**Background**

An operator of racing-simulator centres needs a single-seat, six-axis motion simulator: seat, pedals, steering wheel and television on a moving platform. Its own staff run and repair the machines, in fixed centres and at events.

**Goals**

- Carry a driver of up to 120 kg, with 0.5 g of added acceleration where the machine is bolted down, and 0.25 g where it stands free.
- Move, one direction at a time: heave ±30 mm, surge and sway ±45 mm, roll ±5°, pitch ±4.5°, yaw ±8°.
- Withstand 600 N on a pedal and 12 Nm at the wheel.
- Suit short and tall drivers: at least 120 mm of pedal adjustment.
- Let driver and operator each stop the machine. The cockpit must not sink when power fails.
- Let staff change worn joints between base and cockpit on site, with hand tools and without opening the base.

**Constraints**

- 100 machines a year.
- Parked, no more than 1.95 m long and 1.4 m wide. In motion it stays below a 2.3 m ceiling.
- Empty mass no more than 225 kg.
- Indoors, eight hours a day, on one 230 V, 16 A socket.
- Television: 55 inch, 1243 x 720 mm, 16.5 kg, M6 holes 400 x 400 mm.
- Steering wheel base: four M6 holes, 113 mm lengthwise by 100 mm across. Pedal set: four M6 holes, 206 mm lengthwise by 300 mm across.
- A separate game computer connects by USB and HDMI.
- The maker is a sheet-metal and tube fabricator with its own machining. It has no press tools, and its tumbler takes pieces up to 300 mm; the edges of larger ones are finished by hand.

The designer's answer:

**1. What the driver does to one leg**

Driver and cockpit come to about 200 kg. At 1.5 g that is 200 x 14.7 = 2940 N, shared unevenly by six leaning legs. I estimate 490 N in the most loaded leg at rest, 1390 N at 0.5 g in normal driving, and 1960 N in the worst position. These three figures size the drives and joints, and are to be confirmed by measurement.

**2. Cranks, not telescopic legs**

Six electric cylinders would also give six axes. But their motors would swing with the legs, with two cables to each: twelve moving cables. I use six cranks of 38 mm radius on a fixed base, with push rods of fixed length, 486 mm between ball centres. Motors and their cables then stand still. A 38 mm crank suits ±30 mm of heave and keeps torque low: 1390 N x 0.038 m = 53 Nm.

**3. Drives in a ring round an open well**

The base is a low six-sided hood, 182 mm high, with side walls leaning 25°. Its middle is an open well, from which staff reach the hood screws, floor anchors and five service covers. That leaves a ring 112 mm wide at the deck. An in-line drive loses here: the gearbox face lies 48 mm behind the wall, and the 140 mm motor alone would end 188 mm in, sloping down at 25°. With a gearbox's length added, it would run into the floor. A right-angle gearbox ends at 126 mm, in the part of the ring that widens downwards, and its motor lies along the wall.

All shafts stand square to their walls, so one support plate and one gusset serve all six drives. Level shafts would tilt the joints differently, but the discs would no longer lie along the leaning walls. The price of my choice is large joint angles.

**4. From motor to crank**

- A 400 W servo gives 1.27 Nm. Through 50:1 at 87% efficiency that is 55 Nm, against 53 Nm needed. The worst position asks at most 1960 x 0.038 = 74 Nm, against a peak limited to 120 Nm.
- 3000 rpm / 50 gives one crank turn a second, or 0.24 m/s at the pin.
- This gearing can run backwards, so each motor has a spring brake: 1.5 x 50 = 75 Nm, against 490 x 0.038 = 19 Nm at rest.
- The ball sits up to 81 mm outboard of the support bearing's middle. With the shaft held no nearer than the gearbox face, 34.5 mm behind, a 6008 bearing sees about 1960 x (81 + 34.5) / 34.5 = 6.6 kN, and a little more when the rod slants. The bearing floats in its aluminium housing, so the gearbox alone locates the C45 hub, and hub and bearing pull out through the wall.

**5. Joints that tilt 38°**

With every crank free in its range, I estimate 38° of tilt at the side cranks. An ordinary rod end would run its race off the ball. I specify a 31.75 mm ball in one piece with 16 mm necks, in a 10 mm race. The race stays on the sphere to acos(10/31.75) - asin(16/31.75) = 41°.

The pins are 42CrMo4. At the neck, 1960 N x 15 mm / 402 mm³ = 73 MPa. The weakest section is the 10.2 mm relief at the disc: without preload, 1960 x 44.5 / 104 = 840 MPa. The preload that keeps the pin seated, and fatigue, must be worked out before release. The two tail cranks have pins 10 mm longer, because their rods lean toward the discs.

Rod tubes are 23.8 x 1.6 mm. They yield at about 26 kN (112 mm² x 235 MPa), before they would buckle, against 3.2 kN from peak torque with the crank square to the rod (120 / 0.038).

**6. A cockpit bolted from one tube size**

The seat frame is welded from 38.1 mm square tube, with joint blocks for the six upper balls. Nearly everything ahead of it is 25.4 mm round tube, so one saddle plug, one crush sleeve and one cross clamp recur throughout. A single welded cockpit would need fewer pieces, but a damaged tube could not be unbolted.

The two rails carry the front. Screen, controls, frame and the driver's legs are about 60 kg, centred 0.4 m ahead of the sockets: 60 x 14.7 x 0.4 / 2 = 176 Nm a rail. Without help from the cross brace, a 1.6 mm wall (670 mm³) would see 263 MPa, too much for S235. A 3 mm wall in S355 (1061 mm³) sees 166 MPa.

The pedal tray has five hole settings, 35 mm apart. The television hangs on two slotted plates clamped to the uprights.

**7. A seat that loads the frame directly**

A folded bridge carries the cushion. Its legs stand over the frame's cross tubes, so the driver's 1800 N hardly bends the thin seat pan. A bent tube hoop carries the back.

**8. One supply, two stops, one moving conduit**

The six motors, at their shafts, and the accessories are rated at 2700 W, or 11.7 A at 230 V and unity power factor, before losses in motors and drives. Two contactors in series feed the drives. One stop button sits beside the wheel and one on the operator's pendant; both act through a two-channel safety relay that drops contactors and brakes. With either plug out, the drives stay dead.

All leads from base to cockpit share one 18 mm conduit up one push rod, with a slack loop at each end. Clamps on the hood and under the seat frame keep its movement away from plugs and adhesive clips. A fan in the nose cools the electronics.

**Making 100 a year without press tools**

- Hood: deck and six walls are one 2.28 mm DC01 blank, laser cut and folded; corners and well walls are welded.
- Floor: 3.42 mm S235 plate, laser cut and tapped, under a ring of sawn square tubes.
- Drive supports: 9.53 mm plates, with the gearbox seat bored after the gussets are welded on, so the distortion from those welds is machined away.
- Covers: flat 1.52 mm sheet. Large pieces have a 0.3 mm edge break, brushed by hand (not yet modelled on four well walls, the back panel and the bridge ribs); small ones are tumbled.
- Tubes: sawn, and drilled in jigs where bolts cross them; turned plugs are welded into the ends that are bolted on.
- Hubs, discs, pins and housings: turned, then drilled, milled or broached.
- Clamps: machined from aluminium bar and slit.
- Seat: moulded foam, cloth covers, leather facings.
- Bought: gearmotors, drives, bearings, rod ends, safety parts, television, wheel and pedals.

**Building and servicing it**

1. Weld and coat the floor frame; fit eight levelling feet.
2. Bolt on gearmotors and bearing housings; mount and wire the electronics.
3. Lower the hood until its two tabs enter their slots in the floor plate, and screw it down from the well.
4. Push in the hubs; fit discs, pins and rods set to equal length.
5. Prop the seat frame, swing the rods on to its pins, and bolt them.
6. Add rails, brace, uprights, wheel deck, pedals, television and seat.
7. Route the conduit, level the feet, store each crank's zero, and test earth and stops.

To change a joint, prop the cockpit, remove the M8 bolts and spacers, and slide the rod off; a spare is set to the same length beforehand. On the rod that carries the conduit, two ties are cut first. The base stays closed.

**Check against the brief**

- Driver of 120 kg at 0.5 g, bolted down: to be tested. The estimated loads ask 53 of 55 Nm rated and 74 of 120 Nm peak, so the margin on rated torque is thin: the effective torque over a hard drive is to be calculated first, and the motor enlarged if it exceeds 55 Nm.
- 0.25 g standing free: a foot should lift at about 0.44 g, so the controller stops at 0.3 g. To be tested.
- Motion: estimated heave ±34 mm, surge and sway ±50 mm, roll ±5.9°, pitch +6.9° and -5.4°, yaw ±10°, one at a time. To be tested; combined moves get less.
- 600 N pedal and 12 Nm wheel loads: to be tested on the first frame.
- Pedal adjustment: met, 4 x 35 = 140 mm.
- Television, wheel and pedals: met, M6 holes 400 x 400, 113 x 100 and 206 x 300 mm as asked. Computer: met, USB and HDMI sockets in the tail.
- Stops: both provided; response to be tested. Holding without power: to be tested. The brakes hold 75 Nm at the crank, against 19 Nm parked and up to 74 Nm in the worst position at 0.5 g. The 74 Nm already include 0.5 g, and braking at 0.5 g stops a pin from 0.24 m/s within 0.24² / (2 x 4.9) = 6 mm. The rotors and the brakes' delay lengthen that; by how much is to be worked out from the supplier's data, then tested.
- Joint change: met; all twelve joints and their M8 bolts lie outside the hood.
- Parked size: met, 1.73 x 1.24 m. Surge and sway need clear floor beyond that.
- Ceiling: about 2.02 m at full pitch, from the estimated travel. To be tested.
- Mass: working estimate 175 kg; adding up the pieces gives about 200 kg. To be weighed.
- Supply: to be tested. 11.7 of 16 A holds only without losses and at unity power factor; the drives would draw more current than that at full load. If I assume a power factor of 0.6 and 80% efficiency in motors and drives, 16 A leave (230 x 16 x 0.6 - 300) x 0.8 = 1530 W at the six shafts, which are rated at 2400 W. So the controller must cap their total power at 1500 W (not in the model yet), which may slow hard combined moves. The current measured in the test sets the final cap.
- Eight hours a day: gearbox bearing load and life to be confirmed with the supplier, then tested. Rod end wear, support bearing life and heat under the hood still need sums.

Weak spots: changing a gearbox means taking off cockpit and hood. Only the controller limits crank travel; there are no mechanical stops. The ranges already reach about from one dead centre to the other, so a crank that runs on only draws its rod back, and the joint at the crank tilts no further; to be tested without a driver. This stays open: 38° of the rod end's 40° is an estimate, so the tilt must first be worked out through full turns, and stops added if it exceeds 40°. The 40° rod end may have to be made to order, 1200 a year, and a standard one must never replace it. With an M16 shank, a standard one has a 16 mm bore: it slides loosely on to the 12 mm pin, and the 16 mm spacer can't hold it there. Nothing guards the moving cranks and rods yet: guards or a fence must be settled with the buyer.

design.py (build123d, millimetres) builds the pieces and their assembly, and ends with product, the parts list, where each made piece names the folder of its shop programs. Its other words: bodies: what moves as one, the first standing still; joins: how the copies of a body hold; joints: a tree, each at 0 in the pose drawn; loops: pins that close a linkage; couples: gears, screws, belts and cables; cables: drawn only; order: each copy with the way it comes from, and how far; show: about six seconds of the product at work; beside: lies by the product; carries: the load of its use; yearly: how many are made in a year; spec: the ratings, loads, sizes and flows of such a product; drives: what moves each axis; tools: tool points with their payload; unit: two parts of one bought reducer or screw. Part 1 of 5:

FILE: design.py
"""Six-axis racing simulator: six cranks on a low base carry a tubular cockpit on six push rods.

x points to the rear, the rider's left is -y, z is up. What stands on both sides is placed on the left and mirrored.
"""
import math
from bisect import bisect
from functools import cache
from itertools import accumulate

from build123d import *


# ---- Stock
THIN, COVER, SHEET, STOUT, PLATE, THICK = 1.21, 1.52, 2.28, 3.42, 4.76, 9.53
TUBE, TUBE_WALL, RAIL_WALL = 25.4, 1.6, 3
CLEAR = {3: 3.4, 4: 4.5, 5: 5.5, 6: 6.6, 8: 9}
LEAD_IN, SEAM, PLUG_PLAY = 0.5, 0.05, 0.3  # a welded plug goes into a raw tube bore
EDGE_BREAK, SMALL_HOLE = 0.3, 6  # on sheet pieces too large to tumble; smaller holes stay square for clinch nuts, studs and small screws
CLINCH_HOLE, STUD = 5.4, 5  # self-clinching nut M4 and stud M5
WELD_NUT_HOLE, WELD_NUTS = {8: 10.5, 10: 12.5}, {8: (14, 6.5, 0.9), 10: (17, 8, 1.15)}  # DIN 929: across flats, height, centring collar

# ---- Hood
DECK, SKIRT = 182, 18  # a spanner reaches the feet under the skirt
NOSE_X, NOSE_Y = -548, 68
LONG_SIDE, LONG_ANGLE = 926, 22
REAR_SIDE, REAR_ANGLE = 524, 41
LEAN, NOSE_LEAN = 25, 35
CORNER_RELIEF, CORNER_GAP = 1.5, 0.2
RIM, WELL_FRONT, WELL_TAIL = 112, -171, 572
WELL_FOOT, WELL_FOOT_END = 30, 70
LID = [(-538, 60), (-274, 166), (-206, 112)]
LID_SCREWS = [(-522, 50), (-277, 149), (-224, 108)]
LID_WINDOW = [(-505, 40), (-285, 129), (-240, 96), (-216, 76)]
SIDE_COVER = [(2, -18), (228, -18), (228, -175), (-76, -175)]
SIDE_SCREWS = [(16, -32), (214, -32), (214, -162), (-50, -162)]
SIDE_WINDOW = [(24, -44), (202, -44), (202, -157), (-34, -157)]
VENTS, VENT = [(5, 77, -106), (-6, 90, -128), (-17, 103, -150)], 6
LONG_COVER = [(30, -10), (468, -10), (480, -166), (58, -166)]
LONG_SCREWS = [(48, -24), (256, -24), (455, -24), (466, -152), (256, -152), (72, -152)]
REAR_COVER = [(27, -10), (364, -10), (364, -148), (98, -148)]
REAR_SCREWS = [(50, -23), (350, -23), (350, -135), (108, -135)]
REAR_WINDOW = [(66, -18), (334, -18), (334, -140), (124, -140)]  # a servo drive passes
TAIL_COVER, TAIL_SCREWS = [(-32, -12), (32, -12), (32, -146), (-32, -146)], (-23, -135)
COVER_LAP, COVER_CORNER = 24, 5
FAN, FAN_DEPTH, FAN_HOLES, FAN_DOWN, FAN_BORE = 135, 25, 120, -95, 128
GUARD_WIRE, GUARD_RINGS, GUARD_PITCH = 2, 7, 8.5
HOOD_TAB, HOOD_SLOTS = 30, ((3.6, 30.4), (8, 30.4))  # the front slot places the hood, the tail slot aligns it

# ---- Connection panels in the tail and the right rear wall
TAIL_PANEL, TAIL_PANEL_SCREWS, TAIL_WINDOW = [(-14, 66), (-172, 94)], [(-24, 57), (-162, 82)], [(-31, 48), (-158, 69)]  # down the wall, half width
INLET, INLET_SCREWS, INLET_AT = (54, 30), 68, (0, -52)
SOCKET, SOCKET_SCREWS, SOCKET_DEPTH, SOCKETS_AT = 24, (19, 24), 24, [(-36, -96), (0, -96), (36, -96)]  # D-type panel sockets
TAIL_VENTS, TAIL_VENT = (-134, -144, -154), 110
LOOM_PANEL, LOOM_PANEL_AT, LOOM_WINDOW, LOOM_SCREWS = (162, 122), (424, -90), (126, 90), (146, 106)
LOOM_SOCKETS_AT = {"video": (-45, 21), "usb": (-9, 21), "stop": (27, 21), "television": (-27, -21), "wheel": (9, -21), "pendant": (45, -21)}
PLUG, PLUG_LENGTH = 22, 48
LOOM_BRACKET, LOOM_BRACKET_AT, LOOM_SHELF = (76, 50), (294, -112), (104, 66)  # the shelf's reach at its tail end and at its hip end
BRACKET_SCREWS, BRACKET_SCREWS_DOWN = (56, 26), 28
LOOM_CLAMP_AT, LOOM_CLAMP_PITCH, LOOM_ANGLE = (18, 68), 34, 32  # the conduit leaves at this angle to the wall, and bows clear of the crank
P_CLIP, P_CLIP_WIDTH, P_CLIP_REACH, P_CLIP_TAB = 22, 15, 19, 1.6  # DIN 3016-1

# ---- Operator's pendant
PENDANT, PENDANT_WALL, PENDANT_CORNER, PENDANT_SCREWS = (106, 68, 50), 3, 6, (92, 54)
PENDANT_AT, PENDANT_BUTTONS, GLAND, GLAND_HEIGHT = (60, -245), [(-20, 0), (20, 0)], 16, 22  # along the right rear wall from the hip, and in from it

# ---- Floor frame
FLOOR_UNDER, FLOOR_GAP = SKIRT, 1.5
FLOOR_TUBE, FLOOR_TUBE_WALL, FLOOR_TUBE_R, FLOOR_TUBE_FRONT = 25.4, 2.1, 2.5, -325
FLOOR_WINDOW = [(-40, 24), (338, 176), (500, 36)]
FEET = [(-565, -92), (-340, -170), (300, -435), (730, -80)]
FOOT, FOOT_PAD, FOOT_DISC, FOOT_HEXAGON, FOOT_STUD = 40, 2, 2.5, (14, 5.5), 30
ANCHORS, ANCHOR_HOLE = [(-85, 0), (350, -202), (350, 202), (535, 0)], 13  # in the well, for M12 floor anchors over 18 mm packers
NOSE_RIB, NOSE_RIB_Y = 260, 50
SUPPORT_WIDTH, SUPPORT_TOP = 140, 48
GUSSET_BASE, GUSSET_HEIGHT, GUSSET_RELIEF = 30, 105, 4
GUSSET_TAB, GUSSET_TOE, TAB_PLAY = (20, 44), (9, 23), 0.2  # tabs: up the support plate's edge, and along the floor

# ---- Drives: heights are measured along a shaft from the outside of the wall
SHAFT_HEIGHT, SHAFTS_AT = 126, (318, 765, 427)
RATIO, RATED, PEAK, SPEED = 50, 55, 120, 360
GEAR_FRAME, GEAR_FACE, GEAR_BACK, GEAR_PILOT, GEAR_BOLTS = 90, -48, -126, 80, 100  # size 90 servo gearbox
SHAFT, SHAFT_SHOULDER, SHAFT_END, KEY, KEY_LENGTH, KEYWAY = 22, -41, -4.5, 6, 28, 13.8  # key DIN 6885 A
INPUT_AT, INPUT_FACE = -86, 78
SERVO, SERVO_PILOT, SERVO_BOLTS, SERVO_SHAFT, SERVO_FLANGE = 60, 50, 70, 14, 7  # size 60 servo flange
SERVO_BRAKE, SERVO_ENCODER, SERVO_END = -78, -114, -140
POWER_PLUG, ENCODER_PLUG, PLUG_TOP = -62, -127, 42
BEARING_BORE, BEARING, BEARING_WIDTH, BEARING_FRONT = 40, 68, 15, -6  # 6008
CIRCLIP_GROOVE, CIRCLIP = 37.5, 1.75  # DIN 471 for a shaft of 40
HOUSING, HOUSING_FLANGE, HOUSING_FOOT, HOUSING_PILOT, HOUSING_FRONT, HOUSING_MOUTH = 84, 116, 8, 3, -4, 2
HUB_FLANGE, HUB_BACK, HUB_FACE, HUB_SHOULDER, HUB_WELL, HUB_WELL_FLOOR = 86, 1.5, 10, 47, 32, -3.5
HUB_HOLE, KEY_NOTCH = 94, 9  # the hood clears hub and housing all round, and a key reaches the housing's bolts
END_WASHER, END_WASHER_THICK = 28, 3
DISC, DISC_THICK, DISC_SCREWS, DISC_PILOT, DOWEL, DOWEL_DEPTH = 100, 12.7, 70, 2, 6, 8
CRANK = 38

# ---- Rods
ROD, ROD_TUBE, ROD_TUBE_WALL = 486, 23.812, 1.6
# High-misalignment rod end: the ball's sphere runs on to a neck at each end, so the race lies wholly on it through 40 degrees each way.
BALL, BALL_WIDTH, BALL_BORE, NECK, RACE, RACE_MOUTH = 31.75, 30, 12, 16, (37, 10), 30.5
EYE, EYE_WIDTH, SHANK, SHANK_END, SHANK_THREAD, NIPPLE_ANGLE = 46, 11, 16, 69, 36, 50
INSERT_AT, INSERT_HEAD, INSERT_SPIGOT = 42, 8, 18
BALL_STANDOFF = 34.5
TAIL_STANDOFF = 44.5  # the tail rods lean toward their discs, so their balls stand 10 further off and need no crank stops
NECK_FLARE, SEAT_FILLET, BALL_MOUTH = 35, 0.5, 0.6  # the chamfer of the ball's bore clears the fillet at the root of the pin's seat
PIN, PIN_THREAD, PIN_RELIEF, PIN_SHORT, PIN_TAPPED = 12, 12.5, (10.2, 2), 0.3, (18.5, 20.5)  # M12 x 1.25; depth of the M8 thread and of its hole
PIN_COUNTERBORE = (8.4, 8)  # ISO 273 fine; gives the bolt a free length to stretch in
PIN_BASE, PIN_FLATS, PIN_FLATS_AT, OUTER_SPACER = 24, 21, 2, 3.5
PAIR, SIDE_BALLS = 64, (-56, -324)
TAIL_PAIR, TAIL_BALLS, TAIL_TILT = 90, (530, 560), 20  # side and tail cranks reach mid-stroke with the cockpit level

# ---- Cockpit
LEVEL = 566
FRAME_FRONT, FRAME_REAR, RAIL_Y, FRAME_TUBE, FRAME_WALL, FRAME_R = -90, 455, 246, 38.1, 1.6, 3
BLOCK_WIDTH, BLOCK_HEIGHT = 95.25, 31.75
TAIL_BLOCK, TAIL_BLOCK_LEVEL, TAIL_THREAD = (120.65, 50.8), 555.5, 15
COLLAR, COLLAR_LENGTH, SOCKET_FLANGE, SOCKET_SPIGOT = 44.45, 32, 8, 22
RAIL_SEAT, RAIL_DEPTH, SOCKET_THROUGH, SLIP = TUBE + 0.1, 58, 20, 0.1  # the rail's end is left bare
COLLAR_CUT, COLLAR_SLIT, COLLAR_SCREWS, COLLAR_SCREW_DROP, COLLAR_SEAT = 30, 3.175, (7.5, 21.5), 17.5, 7
TUBE_BORE, BORE_MOUTH = TUBE + 0.4, 1.5  # slides over a tube at its upper limit, with 0.12 of powder coat a side
POST_X, POST_Y, POST_BALL, POST_TOP, TIE, SPARE_HOLE = -527, 212, 340, 1842, 1822, 22
FRONT_X, STAY_ANGLE, PEDAL_SLOPE, PEDAL_CROSS = -927, 60, 22, 206
TRAY_FRONT, TRAY_REAR, PEDAL_SCREWS_Y, PEDAL_STEP, PEDAL_SETTINGS = -12, 396, 150, 35, 5  # the pedal set moves 140 toward a short rider
OVERHANG, WASHER, WASHER_CREST = 16, 18, 1.5  # saddle washers
SADDLE_HORN, SADDLE_HEAD, SADDLE_END = 6, 17, 33
SLEEVE, SLEEVE_WALL, SLEEVE_LENGTH, SLEEVE_HOLE = 12.7, 2, TUBE + 1, 12.8  # carries a bolt's force across a tube
WHEEL_DECK, DECK_CROSS, WHEEL_SCREWS_Y = 1154, (-335, -222), 50
DECK_FRONT, DECK_REAR, DECK_LEFT, DECK_RIGHT = -360, -160, -130, 200
BAR_HEIGHT, BAR_END, STRUT_Y, STRUT_TAIL = 937, 232, 90, 80
CLAMP, CLAMP_LENGTH, CLAMP_CHAMFER, CLAMP_SCREW, CLAMP_SEAT, SLIT, COUNTERBORE = 38.1, 86, 1, 35.5, 9, 2, 11
HUB_AT, BRACE_BOX, BRACE_WALL, BRACE_MOUTH, BRACE_IN = -35, (124, 88.9, 31.75), 3, 24, 18
BRACE_REAR, BRACE_WINDOW = (400, 522), 44
SMALL_BALL, SMALL_BALL_WIDTH, SMALL_EYE, SMALL_EYE_WIDTH, SMALL_SHANK_END, CONE_AT = 19.05, 14, 28, 10.5, 48, 27  # rod end ISO 12240-4, series K, size 10
CONE_TIP, CONE, CONE_HEAD, CONE_END = 16, 5, 8, 24
TV_CLAMPS, TV_CLAMP, TV_CLAMP_FRONT, TV_CLAMP_REAR, TV_PINCH, BARREL_AT, BARREL = (1365, 1765), (38.1, 31.75), -27, 45, -19, 30, 12
TV_RAIL, TV_SLOT, TV_SLOT_ROW, TV_SLOTS = (580, 98), (24, 7), 28, (70, 110, 150, 255)
VESA, TV_SPACER = 400, 7  # VESA 400 x 400, M6
TV, TV_HEIGHT, TV_HUMP, TV_EDGE = (1243, 720), 1555, 22, 20

# ---- Seat
SEAT_HALF, PAN_FRONT, PAN_REAR = 264, -85, 452
SEAT_BOLTS, BOLT_ACCESS = (60, 340), 16  # the bolts go in through the frame's lower wall
PAN_SIDE = [(PAN_FRONT, 16), (270, 16), (290, 76), (PAN_REAR, 76)]
PLATE_BOLTS, PLATE_BOLT_HEIGHT = (312, 366, 390, 434), 648
SIDE_PLATE = [(286, 622), (450, 622), (492, 922), (460, 928), (354, 698), (292, 672)]
BRIDGE_FRONT, BRIDGE_REAR, BRIDGE_TOP, BRIDGE_FOOT, BRIDGE_HALF = -88, 425, 652, 22, 180
BRIDGE_RIBS, BRIDGE_RIB = (50, 150), 36
CUSHION_HALF, BOLSTER, FOAM_DRAFT, LEATHER = 190, 74, 1, 2
CLOTH, HEM, BACK_HEM, SIDE_SEAM = 1, 597, -2, 13  # the covers are open below; the back's two are sewn together ahead of the hoop
WIRE, WIRE_BEND, WIRE_HOLE, WIRE_SLOT = 9.525, 20, 9.6, 9.8  # loops that stiffen bolsters and wings
THIGH_WIRE, THIGH_WIRE_TOP, WING_WIRE, WING_WIRE_TOP, WING_WIRE_FOOT = (-60, 200), 710, (66, 156), 85, -10
NUT_POCKET = (22, 10)  # in the bolster, for a nut of the side plate
CUSHION_TOP = [(-150, 590, 40), (-158, 776, 62), (60, 752, 500), (300, 700, 500), (445, 694, 18)]
CUSHION = [*CUSHION_TOP, (445, BRIDGE_TOP - CLOTH, 18), (BRIDGE_FRONT - 1, BRIDGE_TOP - CLOTH, 4), (BRIDGE_FRONT - 1, 590, 16)]
CUSHION_SKIRT = [*CUSHION_TOP, (445, 590, 18)]
THIGH = [(-106, 586, 16), (-116, 752, 92), (70, 788, 300), (338, 692, 16), (338, 586, 16)]
FACING, SEAM_FLANK = 56, 22
CUSHION_SEAM = [(-150, 510), (-151, 769, 62), (500, 731), (500, 510)]  # the floor of the middle seam; it runs out at both ends
BACK_FOOT, BACK_LEAN, BACK_REAR = (416, 707), 16, 32
WING_X, WING_FLARE, WING_FACING = 239, 21, 60  # the wings lean outward from this half width
CREST = [(-8, 56, 0), (88, 164, 110), (330, 20, 240), (516, 94, 40), (590, 16, 160), (720, 46, 400), (804, 40, 0)]
# height up the back, half width, half width of the middle panel, depth of the middle panel, edge radius, share of the wings' flare
BACK_ROWS = [(-8, 256, 162, 49, 7, 1), (60, 259, 162, 47, 7, 1), (200, 259, 158, 41, 7, 1), (340, 259, 150, 34, 7, 1),
             (500, 259, 146, 26, 7, 1), (548, 259, 140, 26, 14, 0.6),
             (590, 236, 124, 28, 22, 0.1), (630, 196, 104, 31, 26, 0), (665, 174, 92, 36, 26, 0), (720, 156, 80, 42, 28, 0),
             (770, 138, 66, 42, 26, 0), (794, 120, 56, 40, 24, 0), (804, 98, 42, 40, 20, 0)]
BACK_ENDS = [(0, 0.4), (3, 0.62), (9, 0.84), (17, 0.96), (27, 1)]
FACING_TOP, FACING_POINT = 489, 355
QUILT, QUILT_PITCH, QUILT_ANGLE, STITCH, BACK_SEAM = (62, 334), 78, 45, 1.5, 490
HOOP_FOOT, HOOP_SHOULDER, HOOP_TOP, HOOP_TOP_HALF, HOOP_R, HOOP_BOLTS = 50, 545, 750, 75, 63.5, (111, 199)

# ---- Controls
PEDAL_BASE = [(-16, 0, 4), (-14, 24, 20), (20, 88, 55), (140, 68, 200), (205, 34, 80), (352, 20, 12), (356, 0, 4)]
PEDAL_HALF, PEDAL_PITCH, PEDAL_PIVOT, PEDAL_TRAVEL = 196, 115, (190, 30), 14
PEDAL_RIB, PEDAL_CHEEK, PEDAL_HOLES = (45, 3, 58), (8, 1.5), [(-2, 80), (0, 105), (4, 133)]  # half width, height and end; rim and depth; in each arm
WHEEL_HUB, WHEEL_TILT, WHEEL, WHEEL_GRIP = (-100, 1302), 20, 280, 30
STOP_AT, STOP_HOLE = (-185, 168), 22.3

# ---- Electrics
DRIVE, DRIVE_SCREWS, DRIVE_PORT_PITCH, PORT = (150, 40, 102), 162, 21, 12
NOSE_DRIVES, REAR_DRIVES_AT, REAR_DRIVES_IN = (-415, -80), 120, (41, 85)
RAIL_X, DIN_RAIL, DIN_SCREWS = -248, (150, 35, 7.5), 136  # top-hat rail TS 35
CONTACTOR, SUPPLY, BREAKER, RELAY = (85, 27, 66), (90, 36, 91), (85, 18, 70), (96, 22.5, 98)
FILTER, FILTER_X, FILTER_SCREWS = (32, 76, 30), 662, 88
FILTER_EARTH, EARTH_THREAD = 26, 9
EARTH_BLOCK, EARTH_BLOCKS_X, EARTH_BLOCK_SCREWS, EARTH_PITCH = (22, 52, 22), (616, -342), 64, 10  # one in the tail, one in the nose
BOARD, BOARD_CORNER, BOARD_X, BOARD_HOLES, STANDOFF = (110, 80, 1.6), 3, -415, (100, 70), 10
BOARD_PLUGS = {"supply": (46, -14), "stop": (46, 12), "usb": (-46, 14), "fan": (-46, -14), "left": (0, -32), "right": (0, 32)}
EARTH_AT, HOOD_EARTH_AT, LOOM_EARTH_AT = (740, 0), (74, -100), (358, -166)
TAIL_PANEL_EARTH, LOOM_PANEL_EARTH = (0, -121), (-55, -33)
BUNDLE_D, TIE_BAND, TIE_HEAD, CLIP_BASE = 18, (4.8, 1.2), (7, 7, 5), (22, 16, 2)
CLIP_REACH, CLIP_DROP = 24, 12
ROD_TIES, RAIL_TIES, POST_TIES, FRAME_CLAMP_X, FRAME_CLIPS = (140, 300), (-260, -430), (720, 830), 300, (130, -40)
RIVET_NUT, RIVET_NUT_HEAD, RIVET_NUT_BULGE, RIVET_NUT_LENGTH = 7, (10, 1), (9, 1.4), 9  # blind rivet nut M5, as set
RIVET_NUT_IN = CLIP_REACH - P_CLIP_REACH  # off the tube's middle, so that clamp and clips stand in line

# ---- Ratings
RIDER, SEAT_POINT = 120, (200, 0, 722)  # kg, and where the rider sits
BRAKING, STEERING_TORQUE = 600, 12  # N on a pedal, Nm at the wheel
EMPTY = 175


# ======================================================================================================================
# Geometry
# ======================================================================================================================
X, Y, Z = Vector(1, 0, 0), Vector(0, 1, 0), Vector(0, 0, 1)
ORIGIN = Vector(0, 0, 0)
UP = (Align.CENTER, Align.CENTER, Align.MIN)
DOWN = (Align.CENTER, Align.CENTER, Align.MAX)
SIDES = (-1, 1)


def sin(degrees):
    return math.sin(math.radians(degrees))


def cos(degrees):
    return math.cos(math.radians(degrees))


def tan(degrees):
    return math.tan(math.radians(degrees))


def flip(v):
    """The same point or direction on the other side of the machine."""
    return Vector(v.X, -v.Y, v.Z)


def frame(point, z=Z, x=None):
    """A plane at a point, with its x axis as near to x as z allows."""
    z = Vector(z).normalized()
    x = Vector(x) if x is not None else (X if abs(z.X) < 0.9 else Y)
    return Plane(Vector(point), x_dir=x - z * x.dot(z), z_dir=z)


def spot(plane, x=0.0, y=0.0, z=0.0):
    return plane.origin + plane.x_dir * x + plane.y_dir * y + plane.z_dir * z


def shifted(plane, x=0.0, y=0.0, z=0.0):
    return frame(spot(plane, x, y, z), plane.z_dir, plane.x_dir)


def upended(plane):
    return frame(plane.origin, -plane.z_dir, plane.x_dir)


def flat(plane, point):
    return (point - plane.origin).dot(plane.x_dir), (point - plane.origin).dot(plane.y_dir)


def level(z):
    return Plane.XY.offset(z)


def meet(a, b, c):
    """The point that three planes share."""
    p, q, r = a.z_dir, b.z_dir, c.z_dir
    return (q.cross(r) * p.dot(a.origin) + r.cross(p) * q.dot(b.origin) + p.cross(q) * r.dot(c.origin)) / p.dot(q.cross(r))


def ring(planes, z):
    """The corners of the room that the planes enclose at a height; corner k is where plane k begins."""
    return [meet(planes[k - 1], planes[k], level(z)) for k in range(len(planes))]


def both(planes):
    """Places on the left, then their twins on the right, for pieces that are alike on either side of their own xz plane."""
    return [*planes, *(frame(flip(p.origin), flip(p.z_dir), flip(p.x_dir)) for p in planes)]


def turned_over(plane, thickness):
    """The twin place on the right for a flat piece."""
    return frame(flip(spot(plane, z=thickness)), -flip(plane.z_dir), flip(plane.x_dir))


def square(pitch_x, pitch_y=None):
    return [(a * pitch_x / 2, b * (pitch_y or pitch_x) / 2) for a in SIDES for b in SIDES]


def rectangle(width, height):
    return symmetric([(-width / 2, height / 2), (width / 2, height / 2)])


def symmetric(points):
    return [*((x, -y) for x, y in points), *reversed(points)]


def both_halves(points):
    """The whole outline from (height, half width)."""
    return [(x, y) for y, x in symmetric(points)]


# Walls, counted from the left long side round the tail to the nose: x along the deck's edge, y up the wall, z outward
FLOOR = FLOOR_UNDER + STOUT
DECK_UNDER = DECK - SHEET
LONG_WAY, REAR_WAY = Vector(cos(LONG_ANGLE), -sin(LONG_ANGLE), 0), Vector(cos(REAR_ANGLE), sin(REAR_ANGLE), 0)
CORNERS = [NOSE := Vector(NOSE_X, -NOSE_Y, DECK), HIP := NOSE + LONG_WAY * LONG_SIDE, TAIL := HIP + REAR_WAY * REAR_SIDE, flip(TAIL), flip(HIP), flip(NOSE)]
WAYS = [(CORNERS[(k + 1) % 6] - CORNERS[k]).normalized() for k in range(6)]
OUTWARD = [way.cross(Z) for way in WAYS]
LEANS = [LEAN] * 5 + [NOSE_LEAN]
WALLS = [frame(corner, out * cos(lean) + Z * sin(lean), way) for corner, out, lean, way in zip(CORNERS, OUTWARD, LEANS, WAYS)]
TAIL_WALL, NOSE_WALL = shifted(WALLS[2], x=-TAIL.Y), shifted(WALLS[5], x=NOSE_Y)
FAN_PLACE = shifted(NOSE_WALL, y=FAN_DOWN)
LOOM_WALL = shifted(WALLS[3], *LOOM_PANEL_AT)
LOOM_PANEL_SCREWS = square(*LOOM_SCREWS)
BRACKET_PLACE = shifted(WALLS[3], *LOOM_BRACKET_AT)
BRACKET_HOLES = [(x, y - BRACKET_SCREWS_DOWN) for x, y in square(*BRACKET_SCREWS)]
# The clamps on the bracket's shelf: x along the conduit, y away from the wall
SHELF = frame((LOOM_CLAMP_AT[0], 2 * STOUT, LOOM_CLAMP_AT[1]), Y, (-cos(LOOM_ANGLE), 0, sin(LOOM_ANGLE)))
SHELF_CLAMPS = [SHELF, shifted(SHELF, LOOM_CLAMP_PITCH)]

# The well's walls: z points into the well, y up
WELL_LEANS = [LEAN, 0, 0, 0, LEAN, 0]
WELL_FACES = [frame(corner - out * RIM - Z * SHEET, Z * sin(lean) - out * cos(lean), -way) for corner, out, lean, way in zip(CORNERS, OUTWARD, WELL_LEANS, WAYS)]
WELL_FACES[2], WELL_FACES[5] = frame((WELL_TAIL, 0, DECK_UNDER), -X, -Y), frame((WELL_FRONT, 0, DECK_UNDER), X, Y)
WELL_RIM = ring(WELL_FACES, DECK_UNDER)
WELL = {k: frame(WELL_RIM[k + 1], WELL_FACES[k].z_dir, WELL_FACES[k].x_dir) for k in (0, 1, 3, 4)} | {k: WELL_FACES[k] for k in (2, 5)}


def well_foot(k):
    """Where the foot of a well wall begins to bend, on the wall's face: its height there, and the two ends."""
    lean = WELL_LEANS[k]
    down = -(DECK_UNDER - FLOOR - SHEET * sin(lean)) / cos(lean) + 2 * SHEET * tan((90 - lean) / 2)
    return down, [flat(WELL[k], meet(WELL[k], WELL_FACES[j], level(spot(WELL[k], y=down).Z)))[0] for j in (k + 1, k - 1)]


def well_screws(k):
    """Where the screws go through the foot of a well wall into the floor plate."""
    down, (start, end) = well_foot(k)
    count, first, last = 3 if WELL_LEANS[k] else 2, start + WELL_FOOT_END + 20, end - WELL_FOOT_END - 20
    points = [spot(WELL[k], first + (last - first) * n / (count - 1), down, SHEET) - OUTWARD[k] * (WELL_FOOT * 0.6) for n in range(count)]
    return [Vector(p.X, p.Y, FLOOR + SHEET) for p in points]


# The six legs
SUPPORT_FACE = GEAR_FACE + THICK
SUPPORT_FOOT = (FLOOR - SHAFT_HEIGHT - GEAR_FACE * sin(LEAN)) / cos(LEAN)
DISC_FACE = HUB_FACE + DISC_THICK
FRAME_UNDER, FRAME_TOP, FRAME_SIDE = LEVEL - FRAME_TUBE / 2, LEVEL + FRAME_TUBE / 2, RAIL_Y + FRAME_TUBE / 2
SIDE_BLOCK = frame(Vector(*SIDE_BALLS, LEVEL) - OUTWARD[0] * BALL_STANDOFF, OUTWARD[0], LONG_WAY)
TAIL_NORMAL = Vector(cos(TAIL_TILT), 0, sin(TAIL_TILT))
REAR_BLOCK = frame(Vector(TAIL_BALLS[0], 0, TAIL_BALLS[1]) - TAIL_NORMAL * BALL_STANDOFF, TAIL_NORMAL, Y)
TAIL_BLOCK_PLACE = frame((FRAME_REAR, 0, TAIL_BLOCK_LEVEL), X, Y)
SIDE_BLOCK_DEPTH = (-SIDE_BLOCK.origin.Y - FRAME_SIDE) / cos(LONG_ANGLE)


class Leg:
    """A drive, its crank and its rod. The cockpit stands level, so the crank's angle follows from the rod's length."""

    def __init__(self, shaft, crank_way, motor_way, seat, standoff=BALL_STANDOFF):
        self.shaft, self.crank_way, self.motor_way, self.seat, self.standoff = shaft, crank_way, motor_way, seat, standoff
        self.top = spot(seat, z=BALL_STANDOFF)
        span = self.top - spot(shaft, z=DISC_FACE + standoff)
        p, q = span.dot(shaft.x_dir * crank_way), span.dot(shaft.y_dir)
        self.angle = math.degrees(math.atan2(q, p) - math.acos((span.length**2 + CRANK**2 - ROD**2) / (2 * CRANK * math.hypot(p, q))))
        self.crank = frame(shaft.origin, shaft.z_dir, shaft.x_dir * crank_way * cos(self.angle) + shaft.y_dir * sin(self.angle))
        self.pin = shifted(self.crank, x=CRANK, z=DISC_FACE)
        self.foot = spot(self.pin, z=standoff)
        self.way = (self.top - self.foot).normalized()
        self.gearbox = frame(shaft.origin, shaft.z_dir, shaft.x_dir * motor_way)
        self.servo = frame(spot(self.gearbox, x=INPUT_FACE, z=INPUT_AT), -self.gearbox.x_dir, shaft.y_dir)
        self.eyes = [frame(self.foot, self.way, shaft.z_dir * crank_way), frame(self.top, -self.way, seat.z_dir * crank_way)]

    def twin(self):
        shaft = frame(flip(self.shaft.origin), flip(self.shaft.z_dir), -flip(self.shaft.x_dir))
        return Leg(shaft, -self.crank_way, -self.motor_way, both([self.seat])[1], self.standoff)


SHAFT_DOWN = (SHAFT_HEIGHT - DECK) / cos(LEAN)
LEGS = [Leg(shifted(WALLS[0], SHAFTS_AT[0], SHAFT_DOWN), -1, 1, shifted(SIDE_BLOCK, x=-PAIR / 2)),
        Leg(shifted(WALLS[0], SHAFTS_AT[1], SHAFT_DOWN), 1, -1, shifted(SIDE_BLOCK, x=PAIR / 2)),
        Leg(shifted(WALLS[1], SHAFTS_AT[2], SHAFT_DOWN), -1, -1, shifted(REAR_BLOCK, x=-TAIL_PAIR / 2), TAIL_STANDOFF)]
LEGS += [leg.twin() for leg in reversed(LEGS)]
GEAR_HOLES, SERVO_HOLES, DISC_HOLES = (square(circle * cos(45)) for circle in (GEAR_BOLTS, SERVO_BOLTS, DISC_SCREWS))
ROD_TUBE_AT = INSERT_AT + INSERT_HEAD


def gussets(leg):
    """One at each end of a support plate: x runs outward along the floor from the foot of the plate's outer face."""
    out = (leg.shaft.z_dir - Z * leg.shaft.z_dir.Z).normalized()
    foot = spot(leg.shaft, y=SUPPORT_FOOT - THICK * tan(LEAN), z=SUPPORT_FACE)
    return [frame(foot + out.cross(Z) * (side * (SUPPORT_WIDTH - PLATE) / 2 - PLATE / 2), out.cross(Z), out) for side in SIDES]


# Floor tubes: the support plates lie on their upper edges and are welded along them
FLOOR_TUBE_IN = ((CORNERS[0] - spot(LEGS[0].shaft, y=SUPPORT_FOOT, z=GEAR_FACE)).dot(OUTWARD[0]) + FLOOR_TUBE / 2
                 + (FLOOR_TUBE - FLOOR_TUBE_R) * tan(LEAN) + FLOOR_TUBE_R / cos(LEAN) - FLOOR_TUBE_R)
FLOOR_TUBE_ENDS = ring([*(frame(corner - out * FLOOR_TUBE_IN, out) for corner, out in zip(CORNERS[:5], OUTWARD)),
                        frame((FLOOR_TUBE_FRONT + FLOOR_TUBE / 2, 0, 0), -X)], FLOOR + FLOOR_TUBE / 2)
MITRES = [(90 - LONG_ANGLE) / 2, (LONG_ANGLE + REAR_ANGLE) / 2, (90 - REAR_ANGLE) / 2]
MITRES += MITRES[::-1]

# Cockpit tubes: z runs along each from the tube on which its saddle plug sits
CLAMP_PITCH = RAIL_Y - POST_Y
UNDER_HEAD = TUBE / 2 + WASHER_CREST
STAY_Y, PEDAL_Y = RAIL_Y - 2 * UNDER_HEAD, POST_Y - 2 * UNDER_HEAD
STAY_WAY, PEDAL_WAY = Vector(cos(STAY_ANGLE), 0, sin(STAY_ANGLE)), Vector(cos(PEDAL_SLOPE), 0, -sin(PEDAL_SLOPE))
STAY_SPAN, PEDAL_SPAN = (WHEEL_DECK - LEVEL) / sin(STAY_ANGLE), (POST_X - FRONT_X) / cos(PEDAL_SLOPE)
STAY_X, PEDAL_BOLT = FRONT_X + STAY_SPAN * cos(STAY_ANGLE), LEVEL - PEDAL_SPAN * sin(PEDAL_SLOPE)
SOCKET_MOUTH = FRAME_FRONT - SOCKET_FLANGE - COLLAR_LENGTH
RAIL_END = SOCKET_MOUTH + RAIL_DEPTH
POST_FOOT = POST_BALL + SMALL_BALL_WIDTH / 2 + CONE_HEAD
PEDAL_DECK = frame((FRONT_X, 0, LEVEL), PEDAL_WAY.cross(Y), PEDAL_WAY)
PEDAL_SCREWS = [(PEDAL_STEP + x, side * PEDAL_SCREWS_Y) for x in (0, PEDAL_CROSS) for side in SIDES]
WHEEL_SCREWS = [(x, side * WHEEL_SCREWS_Y) for x in DECK_CROSS for side in SIDES]
WHEEL_FOOT = WHEEL_DECK + TUBE / 2 + STOUT
WHEEL_PLACE = frame((WHEEL_HUB[0], 0, WHEEL_HUB[1]), (cos(WHEEL_TILT), 0, sin(WHEEL_TILT)), Y)
BAR_X = POST_X - CLAMP_PITCH
STRUT_REACH = math.hypot(DECK_CROSS[1] - BAR_X, WHEEL_DECK - BAR_HEIGHT)
STRUT_ANGLE = math.degrees(math.atan2(WHEEL_DECK - BAR_HEIGHT, DECK_CROSS[1] - BAR_X) + math.asin(CLAMP_PITCH / STRUT_REACH))
STRUT_WAY, STRUT_SPAN = Vector(-cos(STRUT_ANGLE), 0, -sin(STRUT_ANGLE)), math.sqrt(STRUT_REACH**2 - CLAMP_PITCH**2)
TV_BACK = POST_X + TV_CLAMP_REAR + STOUT + TV_SPACER
VESA_HOLES = [(side * VESA / 2, z - TV_SLOT_ROW) for z in TV_CLAMPS for side in SIDES]

# Cross brace: four tubes in one plane, from the hub to the feet of the uprights and the rear of the seat frame
BRACE_BALLS = [Vector(POST_X, -POST_Y, POST_BALL), Vector(BRACE_REAR[0], -RAIL_Y, BRACE_REAR[1])]
BRACE_WAY = Vector(BRACE_REAR[0] - POST_X, 0, BRACE_REAR[1] - POST_BALL).normalized()
BRACE = frame(Vector(POST_X, 0, POST_BALL) + BRACE_WAY * ((HUB_AT - POST_X) / BRACE_WAY.X), BRACE_WAY.cross(Y), BRACE_WAY)
BRACE_MOUTHS = [spot(BRACE, end * BRACE_BOX[0] / 2, -BRACE_MOUTH) for end in SIDES]
BRACE_LENGTHS = [round((mouth - ball).length + BRACE_IN - CONE_AT - CONE_HEAD) for mouth, ball in zip(BRACE_MOUTHS, BRACE_BALLS)]
BRACE_EYES = both([frame(ball, mouth - ball, Z) for mouth, ball in zip(BRACE_MOUTHS, BRACE_BALLS)])
BOSS_HEIGHT = FRAME_UNDER - BRACE_REAR[1] - SMALL_BALL_WIDTH / 2

# Seat back: x across, y up the back, z forward
BACK = frame((BACK_FOOT[0], 0, BACK_FOOT[1]), (-cos(BACK_LEAN), 0, sin(BACK_LEAN)), -Y)
PAN_TOP, PAN_SIDE_Y = FRAME_TOP + SHEET, SEAT_HALF + SHEET
HOOP_Y, HOOP_ROOM = PAN_SIDE_Y - SADDLE_END, TUBE / 2 + 0.5
HOOP = [(-HOOP_Y, HOOP_FOOT), (-HOOP_Y, HOOP_SHOULDER), (-HOOP_TOP_HALF, HOOP_TOP), (HOOP_TOP_HALF, HOOP_TOP), (HOOP_Y, HOOP_SHOULDER), (HOOP_Y, HOOP_FOOT)]
PLATE_HOLES = [*((x, PLATE_BOLT_HEIGHT) for x in PLATE_BOLTS), *((spot(BACK, y=w).X, spot(BACK, y=w).Z) for w in HOOP_BOLTS)]
BOLSTER_Y, WING_WIRE_HOLES = CUSHION_HALF + BOLSTER / 2, [(side * HOOP_Y, y) for side in SIDES for y in WING_WIRE]
SEAT_HOLES = [(x, side * RAIL_Y) for side in SIDES for x in SEAT_BOLTS]


def in_ring(k, along, inward, z):
    """A point under the deck on the left: so far along wall k, and so far in from its upper edge."""
    return CORNERS[k] + WAYS[k] * along - OUTWARD[k] * inward + Z * (z - DECK)


DRIVES = [frame((*NOSE_DRIVES, FLOOR)), *(frame(in_ring(1, REAR_DRIVES_AT, inward, FLOOR), Z, WAYS[1]) for inward in REAR_DRIVES_IN)]
DRIVES += both(DRIVES)[:2:-1]
EARTH_BLOCKS = [frame((x, 0, FLOOR)) for x in EARTH_BLOCKS_X]
DRIVE_HOLES = [flat(Plane.XY, spot(drive, end * DRIVE_SCREWS / 2)) for drive in DRIVES for end in SIDES]
RAIL_HOLES = [(x, end * pitch / 2) for x, pitch in ((RAIL_X, DIN_SCREWS), (FILTER_X, FILTER_SCREWS)) for end in SIDES]
BLOCK_HOLES = [(x, end * EARTH_BLOCK_SCREWS / 2) for x in EARTH_BLOCKS_X for end in SIDES]
HOOD_HOLES = [(p.X, side * p.Y) for side in (1, -1) for k in (0, 1) for p in well_screws(k)]
# The floor plate is five M4 pitches thick, as a nut is.
FLOOR_THREADS = {3: [(BOARD_X + x, y) for x, y in square(*BOARD_HOLES)], 4: DRIVE_HOLES + RAIL_HOLES + BLOCK_HOLES + HOOD_HOLES}
FOOT_HOLES = [(x, side * y) for side in (1, -1) for x, y in FEET]


# ======================================================================================================================
# Features that several pieces share
# ======================================================================================================================
def outline(points, corner=0.0):
    """A polygon; a point may carry its own corner radius as a third number."""
    points = [tuple(p) for p in points]
    turning = sum(a[0] * b[1] - a[1] * b[0] for a, b in zip(points, points[1:] + points[:1]))
    with BuildSketch() as shape:
        Polygon(*[p[:2] for p in (points if turning > 0 else points[::-1])], align=None)
        for p in points:
            if radius := (p[2] if len(p) > 2 else corner):
                fillet(shape.vertices().sort_by_distance((*p[:2], 0))[0], radius)
    return shape.sketch


def rod(d, start, end, on=Plane.XY, points=((0, 0),), mode=Mode.ADD):
    """Round features along a plane's z."""
    with Locations(*[shifted(on, x, y, min(start, end)) for x, y in points]):
        Cylinder(d / 2, abs(end - start), align=UP, mode=mode)


def bore(d, start, end, on=Plane.XY, points=((0, 0),)):
    rod(d, start, end, on, points, Mode.SUBTRACT)


def block(x0, x1, y0, y1, z0, z1, mode=Mode.ADD):
    with Locations(((x0 + x1) / 2, (y0 + y1) / 2, (z0 + z1) / 2)):
        Box(abs(x1 - x0), abs(y1 - y0), abs(z1 - z0), mode=mode)


def turned(profile, mode=Mode.ADD):
    """Revolves a list of (diameter, z) about z; a third number is a corner's radius."""
    revolve(Plane.XZ * outline([(d / 2, *rest) for d, *rest in profile]), Axis.Z, mode=mode)


def fold(start, end, inside, angle, thickness):
    """Bends the sheet's edge from start to end toward its inside, at a radius of one thickness.
    Returns the inner face of the flange: x along the bend, y away from it, z inward."""
    along = (end - start).normalized()
    with BuildSketch(frame(start, along.cross(inside), along)) as edge:
        Rectangle((end - start).length, thickness, align=(Align.MIN, Align.MAX))
    revolve(edge.sketch, Axis(start + inside * thickness, -along), angle)
    inward = inside * cos(angle) - along.cross(inside) * sin(angle)
    return frame(end + (inside - inward) * thickness, inward, -along)


def break_edges(sheet):
    """Breaks the outline, windows, slots and larger holes of a sheet piece on both faces, as brushing does before the coat."""
    skins = [f for f in sheet.faces().filter_by(GeomType.PLANE) if f.area > PLATE * f.outer_wire().length]
    folds = {e for f in sheet.faces().filter_by(GeomType.CYLINDER) for e in f.edges().filter_by(GeomType.LINE)}
    reliefs = {e for f in skins for e in f.outer_wire().edges().filter_by(GeomType.LINE) if e.length < 2 * CORNER_RELIEF}
    chamfer([e for f in skins for w in f.wires() if w.length > math.pi * SMALL_HOLE for e in w.edges() if e not in folds and e not in reliefs], EDGE_BREAK)


def round_tube(length, holes=(), d=TUBE, wall=TUBE_WALL):
    """A tube along z; each cross hole is (z, the angle from x of the side where the bolt's head lies, diameter)."""
    rod(d, 0, length)
    bore(d - 2 * wall, 0, length)
    for z, angle, hole in holes:
        bore(hole, -d, d, frame((0, 0, z), (cos(angle), sin(angle), 0)))


def box_tube(width, height, wall, corner, start, end):
    with BuildSketch(level(start)) as section:
        RectangleRounded(width, height, corner)
        RectangleRounded(width - 2 * wall, height - 2 * wall, max(corner - wall, 0.1), mode=Mode.SUBTRACT)
    extrude(section.sketch, end - start)


def hexagon(across, start, end, mode=Mode.ADD):
    with BuildSketch(level(start)) as shape:
        RegularPolygon(across / 2, 6, major_radius=False)
    extrude(shape.sketch, end - start, mode=mode)


def inset(points, by):
    """The polygon that lies so far inside a convex one."""
    middle = sum((Vector(p) for p in points), ORIGIN) / len(points)
    sides = [frame(a, (Vector(b) - Vector(a)).cross(Z)) for a, b in zip(points, points[1:] + points[:1])]
    return [(p.X, p.Y) for p in ring([s.offset(by * math.copysign(1, (middle - s.origin).dot(s.z_dir))) for s in sides], 0)]


# ======================================================================================================================
# Base
# ======================================================================================================================
@cache
def make_floor_plate(brushed=True):
    with BuildPart() as plate:
        extrude(outline([(p.X, p.Y) for p in ring([wall.offset(-SHEET - FLOOR_GAP) for wall in WALLS], FLOOR)], 6), STOUT)
        extrude(outline(symmetric(FLOOR_WINDOW), 20), STOUT, mode=Mode.SUBTRACT)
        bore(WELD_NUT_HOLE[10], 0, STOUT, points=FOOT_HOLES)
        bore(ANCHOR_HOLE, 0, STOUT, points=ANCHORS)
        bore(STUD, 0, STOUT, points=[EARTH_AT])
        with BuildSketch():
            for x, slot in zip((WELL_FRONT - SHEET / 2, WELL_TAIL + SHEET / 2), HOOD_SLOTS):
                with Locations((x, 0)):
                    Rectangle(*slot)
            for gusset in (gusset for leg in LEGS for gusset in gussets(leg)):
                with Locations(frame(spot(gusset, sum(GUSSET_TOE) / 2, -FLOOR, PLATE / 2), Z, gusset.x_dir)):
                    Rectangle(GUSSET_TOE[1] - GUSSET_TOE[0] + TAB_PLAY, PLATE + TAB_PLAY)
        extrude(amount=STOUT, mode=Mode.SUBTRACT)
        for size, points in FLOOR_THREADS.items():
            bore(size, 0, STOUT, points=points)
        if brushed:
            break_edges(plate.part)
    return plate.part


def floor_tube_length(k):
    return round((FLOOR_TUBE_ENDS[(k + 1) % 6] - FLOOR_TUBE_ENDS[k]).length - 2 * SEAM, 1)


def floor_tube(k):
    """The mitred tube behind wall k: z along it, x outward."""
    length, start, end = floor_tube_length(k), MITRES[k], MITRES[(k + 1) % 6]
    with BuildPart() as tube:
        box_tube(FLOOR_TUBE, FLOOR_TUBE, FLOOR_TUBE_WALL, FLOOR_TUBE_R, -FLOOR_TUBE, length + FLOOR_TUBE)
        split(bisect_by=frame(ORIGIN, (sin(start), 0, cos(start))))
        split(bisect_by=frame((0, 0, length), (sin(end), 0, -cos(end))))
    return tube.part


@cache
def make_long_floor_tube():
    return floor_tube(0)


@cache
def make_rear_floor_tube():
    return floor_tube(1)


@cache
def make_tail_floor_tube():
    return floor_tube(2)


@cache
def make_front_floor_tube():
    return floor_tube(5)


@cache
def make_nose_rib():
    """Carries the floor from the front tube on to the nose feet."""
    with BuildPart() as rib:
        extrude(outline([(0, 0), (NOSE_RIB, 0), (NOSE_RIB, FLOOR_TUBE / 2), (NOSE_RIB - 2 * FLOOR_TUBE, FLOOR_TUBE), (0, FLOOR_TUBE)]), PLATE)
    return rib.part


@cache
def make_support_plate():
    half, (low, high) = SUPPORT_WIDTH / 2, (SUPPORT_FOOT - THICK * tan(LEAN) + up for up in GUSSET_TAB)
    with BuildPart() as plate:
        extrude(outline([(-half, SUPPORT_FOOT), (half, SUPPORT_FOOT), (half, SUPPORT_TOP, 12), (-half, SUPPORT_TOP, 12)]), THICK)
        turned([(0, 0), (GEAR_PILOT, 0), (GEAR_PILOT, THICK - LEAD_IN), (GEAR_PILOT + 2 * LEAD_IN, THICK), (0, THICK)], Mode.SUBTRACT)
        bore(CLEAR[8], 0, THICK, points=GEAR_HOLES)
        for side in SIDES:
            block(side * (half - PLATE), side * half, low - TAB_PLAY / 2, high + TAB_PLAY / 2, 0, THICK, Mode.SUBTRACT)
    return plate.part

@cache
def make_gusset():
    """Its tab in the support plate and its toe in the floor plate set the place and the lean of a shaft."""
    def on_plate(up, out=0.0):
        return out * cos(LEAN) - up * sin(LEAN), up * cos(LEAN) + out * sin(LEAN)

    (low, high), (heel, toe), deep = GUSSET_TAB, GUSSET_TOE, LEAD_IN - STOUT
    with BuildPart() as gusset:
        extrude(outline([(GUSSET_RELIEF, 0), (heel, 0), (heel, deep, 1), (toe, deep, 1), (toe, 0), (GUSSET_BASE, 0), (GUSSET_BASE - 4, 10),
                         on_plate(GUSSET_HEIGHT, 8), on_plate(GUSSET_HEIGHT), on_plate(high), on_plate(high, 1 - THICK), on_plate(low, 1 - THICK),
                         on_plate(low), on_plate(GUSSET_RELIEF)]), PLATE)
    return gusset.part


@cache
def make_hood(brushed=True):
    """Deck and outer walls are one blank."""
    # The six corners are welded and ground after folding, but drawn with their gap
    setbacks = [2 * SHEET * tan((90 - lean) / 2) for lean in LEANS]
    top = ring([frame(corner - out * back, out) for corner, out, back in zip(CORNERS, OUTWARD, setbacks)], DECK_UNDER)
    bends = [(top[k] + WAYS[k] * CORNER_RELIEF, top[(k + 1) % 6] - WAYS[k] * CORNER_RELIEF) for k in range(6)]
    hem = ring([wall.offset(-SHEET) for wall in WALLS], SKIRT)
    through = (-SHEET - 1, 1)
    with BuildPart() as hood:
        extrude(level(DECK_UNDER) * outline([(p.X, p.Y) for ends in bends for p in ends]), SHEET)
        for k, (start, end) in enumerate(bends):
            wall = fold(end, start, -Z, 90 - LEANS[k], SHEET)
            corners = [wall.origin, spot(wall, (end - start).length), hem[(k + 1) % 6] - WAYS[k] * CORNER_GAP, hem[k] + WAYS[k] * CORNER_GAP]
            extrude(wall * outline([flat(wall, p) for p in corners]), -SHEET)
        extrude(level(DECK_UNDER) * outline([(p.X, p.Y) for p in WELL_RIM]), SHEET, mode=Mode.SUBTRACT)
        extrude(level(DECK_UNDER) * outline(symmetric(LID_WINDOW), 8), SHEET, mode=Mode.SUBTRACT)
        bore(CLINCH_HOLE, DECK_UNDER, DECK, points=symmetric(LID_SCREWS))
        for wall, way in ((WALLS[0], 1), (shifted(WALLS[4], x=LONG_SIDE), -1)):
            extrude(wall * outline([(way * x, y) for x, y in SIDE_WINDOW], 6), -SHEET, mode=Mode.SUBTRACT)
            bore(CLINCH_HOLE, *through, wall, [(way * x, y) for x, y in SIDE_SCREWS])
        with BuildSketch() as hub_hole:
            Circle(HUB_HOLE / 2)
            for angle in (45, 135):
                SlotCenterToCenter(GEAR_BOLTS, KEY_NOTCH, rotation=angle)
        for leg in LEGS:
            extrude(leg.shaft * hub_hole.sketch, -SHEET, mode=Mode.SUBTRACT)
        bore(FAN_BORE, *through, FAN_PLACE)
        bore(CLEAR[4], *through, FAN_PLACE, square(FAN_HOLES))
        # windows of the connection panels, and earth studs
        for wall, window, screws, stud in ((TAIL_WALL, both_halves(TAIL_WINDOW), both_halves(TAIL_PANEL_SCREWS), (TAIL_WALL, [HOOD_EARTH_AT])),
                                           (LOOM_WALL, rectangle(*LOOM_WINDOW), LOOM_PANEL_SCREWS, (WALLS[3], [LOOM_EARTH_AT]))):
            extrude(wall * outline(window, 6), -SHEET, mode=Mode.SUBTRACT)
            bore(CLINCH_HOLE, *through, wall, screws)
            bore(STUD, *through, *stud)
        bore(CLINCH_HOLE, *through, BRACKET_PLACE, BRACKET_HOLES)
        if brushed:
            break_edges(hood.part)
    return hood.part


def well_wall(k, window, screws):
    """A side of the well on the machine's right, with its service window and the foot by which the hood is screwed down."""
    down, (start, end) = well_foot(k)
    width = (WELL_RIM[k + 1] - WELL_RIM[k]).length
    with BuildPart() as wall:
        extrude(outline([(SEAM, 0), (width - SEAM, 0), (end - SEAM, down), (start + SEAM, down)]), -SHEET)
        foot = fold(Vector(start + WELL_FOOT_END, down, 0), Vector(end - WELL_FOOT_END, down, 0), Z, 90 - WELL_LEANS[k], SHEET)
        length = end - start - 2 * WELL_FOOT_END
        extrude(foot * outline([(0, 0), (length, 0), (length, WELL_FOOT, 4), (0, WELL_FOOT, 4)]), -SHEET)
        bore(CLEAR[5], -SHEET, 0, foot, [flat(foot, WELL[k].to_local_coords(p)) for p in map(flip, well_screws(4 - k))])
        extrude(outline(window, 6), -SHEET, mode=Mode.SUBTRACT)
        bore(CLINCH_HOLE, -SHEET, 0, points=screws)
    return wall.part


@cache
def make_right_long_well_wall():
    return well_wall(4, inset(LONG_COVER, COVER_LAP), LONG_SCREWS)


@cache
def make_left_long_well_wall():
    with BuildPart() as wall:
        add(make_right_long_well_wall())
        mirror(about=Plane.YZ, mode=Mode.REPLACE)
    return wall.part


@cache
def make_right_rear_well_wall():
    return well_wall(3, REAR_WINDOW, REAR_SCREWS)


@cache
def make_left_rear_well_wall():
    with BuildPart() as wall:
        add(make_right_rear_well_wall())
        mirror(about=Plane.YZ, mode=Mode.REPLACE)
    return wall.part


def well_end(k):
    """The outline of the well's front or tail wall, with the tab that finds its slot in the floor plate."""
    top, bottom = (abs(ring(WELL_FACES, z)[k].Y) - SEAM for z in (DECK_UNDER, FLOOR + 1))
    edge, tip, tab = FLOOR + 1 - DECK_UNDER, FLOOR_UNDER - DECK_UNDER, HOOD_TAB / 2
    return outline(both_halves([(0, top), (edge, bottom), (edge, tab), (tip + 1.5, tab), (tip, tab - 1.5)]))


@cache
def make_front_well_wall():
    with BuildPart() as wall:
        extrude(well_end(5), -SHEET)
    return wall.part


@cache
def make_tail_well_wall():
    with BuildPart() as wall:
        extrude(well_end(2), -SHEET)
        extrude(outline(inset(TAIL_COVER, COVER_LAP - 4), 6), -SHEET, mode=Mode.SUBTRACT)
        bore(CLINCH_HOLE, -SHEET, 0, points=[(0, y) for y in TAIL_SCREWS])
    return wall.part


def cover_plate(points, screws):
    extrude(outline(points, COVER_CORNER), COVER)
    bore(CLEAR[4], 0, COVER, points=screws)


@cache
def make_lid(brushed=True):
    with BuildPart() as lid:
        cover_plate(symmetric(LID), symmetric(LID_SCREWS))
        if brushed:
            break_edges(lid.part)
    return lid.part


@cache
def make_side_cover(brushed=True):
    with BuildPart() as cover:
        cover_plate(SIDE_COVER, SIDE_SCREWS)
        with BuildSketch():
            for start, end, y in VENTS:
                with Locations(((start + end) / 2, y)):
                    SlotOverall(end - start, VENT)
        extrude(amount=COVER, mode=Mode.SUBTRACT)
        if brushed:
            break_edges(cover.part)
    return cover.part


@cache
def make_long_well_cover(brushed=True):
    with BuildPart() as cover:
        cover_plate(LONG_COVER, LONG_SCREWS)
        if brushed:
            break_edges(cover.part)
    return cover.part


@cache
def make_rear_well_cover(brushed=True):
    with BuildPart() as cover:
        cover_plate(REAR_COVER, REAR_SCREWS)
        if brushed:
            break_edges(cover.part)
    return cover.part


@cache
def make_tail_well_cover():
    with BuildPart() as cover:
        cover_plate(TAIL_COVER, [(0, y) for y in TAIL_SCREWS])
    return cover.part


SOCKET_HOLES = square(*SOCKET_SCREWS)[1:3]


def socket_holes(places):
    bore(SOCKET, 0, COVER, points=places)
    bore(CLEAR[3], 0, COVER, points=[(x + u, y + v) for x, y in places for u, v in SOCKET_HOLES])


@cache
def make_tail_panel():
    """Goes on last, so a hand reaches the filter and the earth studs through its window."""
    with BuildPart() as panel:
        cover_plate(both_halves(TAIL_PANEL), both_halves(TAIL_PANEL_SCREWS))
        with BuildSketch():
            with Locations(INLET_AT):
                RectangleRounded(INLET[0] + 1, INLET[1] + 1, 2)
                with GridLocations(INLET_SCREWS, 0, 2, 1):
                    Circle(CLINCH_HOLE / 2)
            with Locations(*[(0, y) for y in TAIL_VENTS]):
                SlotOverall(TAIL_VENT, VENT)
        extrude(amount=COVER, mode=Mode.SUBTRACT)
        socket_holes(SOCKETS_AT)
        bore(STUD, 0, COVER, points=[TAIL_PANEL_EARTH])
    return panel.part


@cache
def make_loom_panel():
    """The cockpit's leads and the pendant plug in here."""
    with BuildPart() as panel:
        cover_plate(rectangle(*LOOM_PANEL), LOOM_PANEL_SCREWS)
        socket_holes(list(LOOM_SOCKETS_AT.values()))
        bore(STUD, 0, COVER, points=[LOOM_PANEL_EARTH])
    return panel.part


@cache
def make_loom_bracket():
    """Anchors the conduit on the hood, so that no pull or bending reaches the plugs and the earth lug."""
    (width, foot), (long, short) = LOOM_BRACKET, LOOM_SHELF
    with BuildPart() as bracket:
        extrude(outline([(-width / 2, 0), (width / 2, 0), (width / 2, -foot, COVER_CORNER), (-width / 2, -foot, COVER_CORNER)]), STOUT)
        shelf = fold(Vector(width / 2, 0, STOUT), Vector(-width / 2, 0, STOUT), Z, 90, STOUT)
        extrude(shelf * outline([(0, 0), (width, 0), (width, short, 12), (0, long, 12)]), -STOUT)
        bore(CLEAR[4], 0, STOUT, points=BRACKET_HOLES)
        for clamp in SHELF_CLAMPS:
            bore(5, -STOUT, 0, clamp, [(0, -P_CLIP_REACH)])
    return bracket.part


# ======================================================================================================================
# Drives and rods
# ======================================================================================================================
BEARING_BACK = BEARING_FRONT - BEARING_WIDTH
GROOVE_BACK = BEARING_BACK - CIRCLIP - 0.1
DOWEL_AT, DOWEL_TIGHT, DOWEL_LOOSE = (-DISC_SCREWS / 2, 0), DOWEL - 0.02, DOWEL + 0.03
HOUSING_BACK, HOUSING_SEAT = SUPPORT_FACE - HOUSING_PILOT, SUPPORT_FACE + HOUSING_FOOT
PILOT_PLAY, HOUSING_PLAY, HUB_SEAT, HUB_TAIL = 0.04, 0.3, BEARING_BORE + 0.01, BEARING_BORE - 0.4  # the bearing's seat is k5


@cache
def make_bearing_housing():
    """The bearing floats in a plain H7 bore, so the gearbox alone locates the hub, and hub and bearing pull out through the wall.
    The pilot is loose: the housing centres itself on the bearing, and its bolts are torqued once the hub is in."""
    c, pilot = LEAD_IN, GEAR_PILOT - HOUSING_PLAY
    with BuildPart() as housing:
        turned([(BEARING + 2 * c, HOUSING_BACK), (pilot - 2 * c, HOUSING_BACK), (pilot, HOUSING_BACK + c), (pilot, SUPPORT_FACE), (HOUSING_FLANGE, SUPPORT_FACE),
                (HOUSING_FLANGE, HOUSING_SEAT), (HOUSING, HOUSING_SEAT), (HOUSING, HOUSING_FRONT - c), (HOUSING - 2 * c, HOUSING_FRONT),
                (BEARING + 2 * c, HOUSING_FRONT), (BEARING, HOUSING_FRONT - HOUSING_MOUTH), (BEARING, HOUSING_BACK + c)])
        bore(CLEAR[8], SUPPORT_FACE, HOUSING_SEAT, points=GEAR_HOLES)
    return housing.part


@cache
def make_crank_hub():
    c = LEAD_IN
    with BuildPart() as hub:
        turned([(SHAFT + 2 * c, SHAFT_SHOULDER), (HUB_TAIL - 2 * c, SHAFT_SHOULDER), (HUB_TAIL, SHAFT_SHOULDER + c),
                (HUB_TAIL, GROOVE_BACK - 5), (HUB_SEAT, GROOVE_BACK - 4),
                (HUB_SEAT, BEARING_FRONT), (HUB_SHOULDER, BEARING_FRONT), (HUB_SHOULDER, HUB_BACK),
                (HUB_FLANGE, HUB_BACK), (HUB_FLANGE, HUB_FACE), (HUB_WELL + 2 * c, HUB_FACE),
                (HUB_WELL, HUB_FACE - c), (HUB_WELL, HUB_WELL_FLOOR), (SHAFT, HUB_WELL_FLOOR), (SHAFT, SHAFT_SHOULDER + c)])
        turned([(CIRCLIP_GROOVE, GROOVE_BACK), (HUB_SHOULDER, GROOVE_BACK), (HUB_SHOULDER, BEARING_BACK), (CIRCLIP_GROOVE, BEARING_BACK)], Mode.SUBTRACT)
        block(0, KEYWAY, -KEY / 2, KEY / 2, SHAFT_SHOULDER, HUB_WELL_FLOOR, Mode.SUBTRACT)
        bore(6, HUB_BACK, HUB_FACE, points=DISC_HOLES)
        bore(DOWEL_TIGHT, HUB_BACK, HUB_FACE, points=[DOWEL_AT])
    return hub.part


COUNTERSINK = 13.6  # ISO 10642 M6
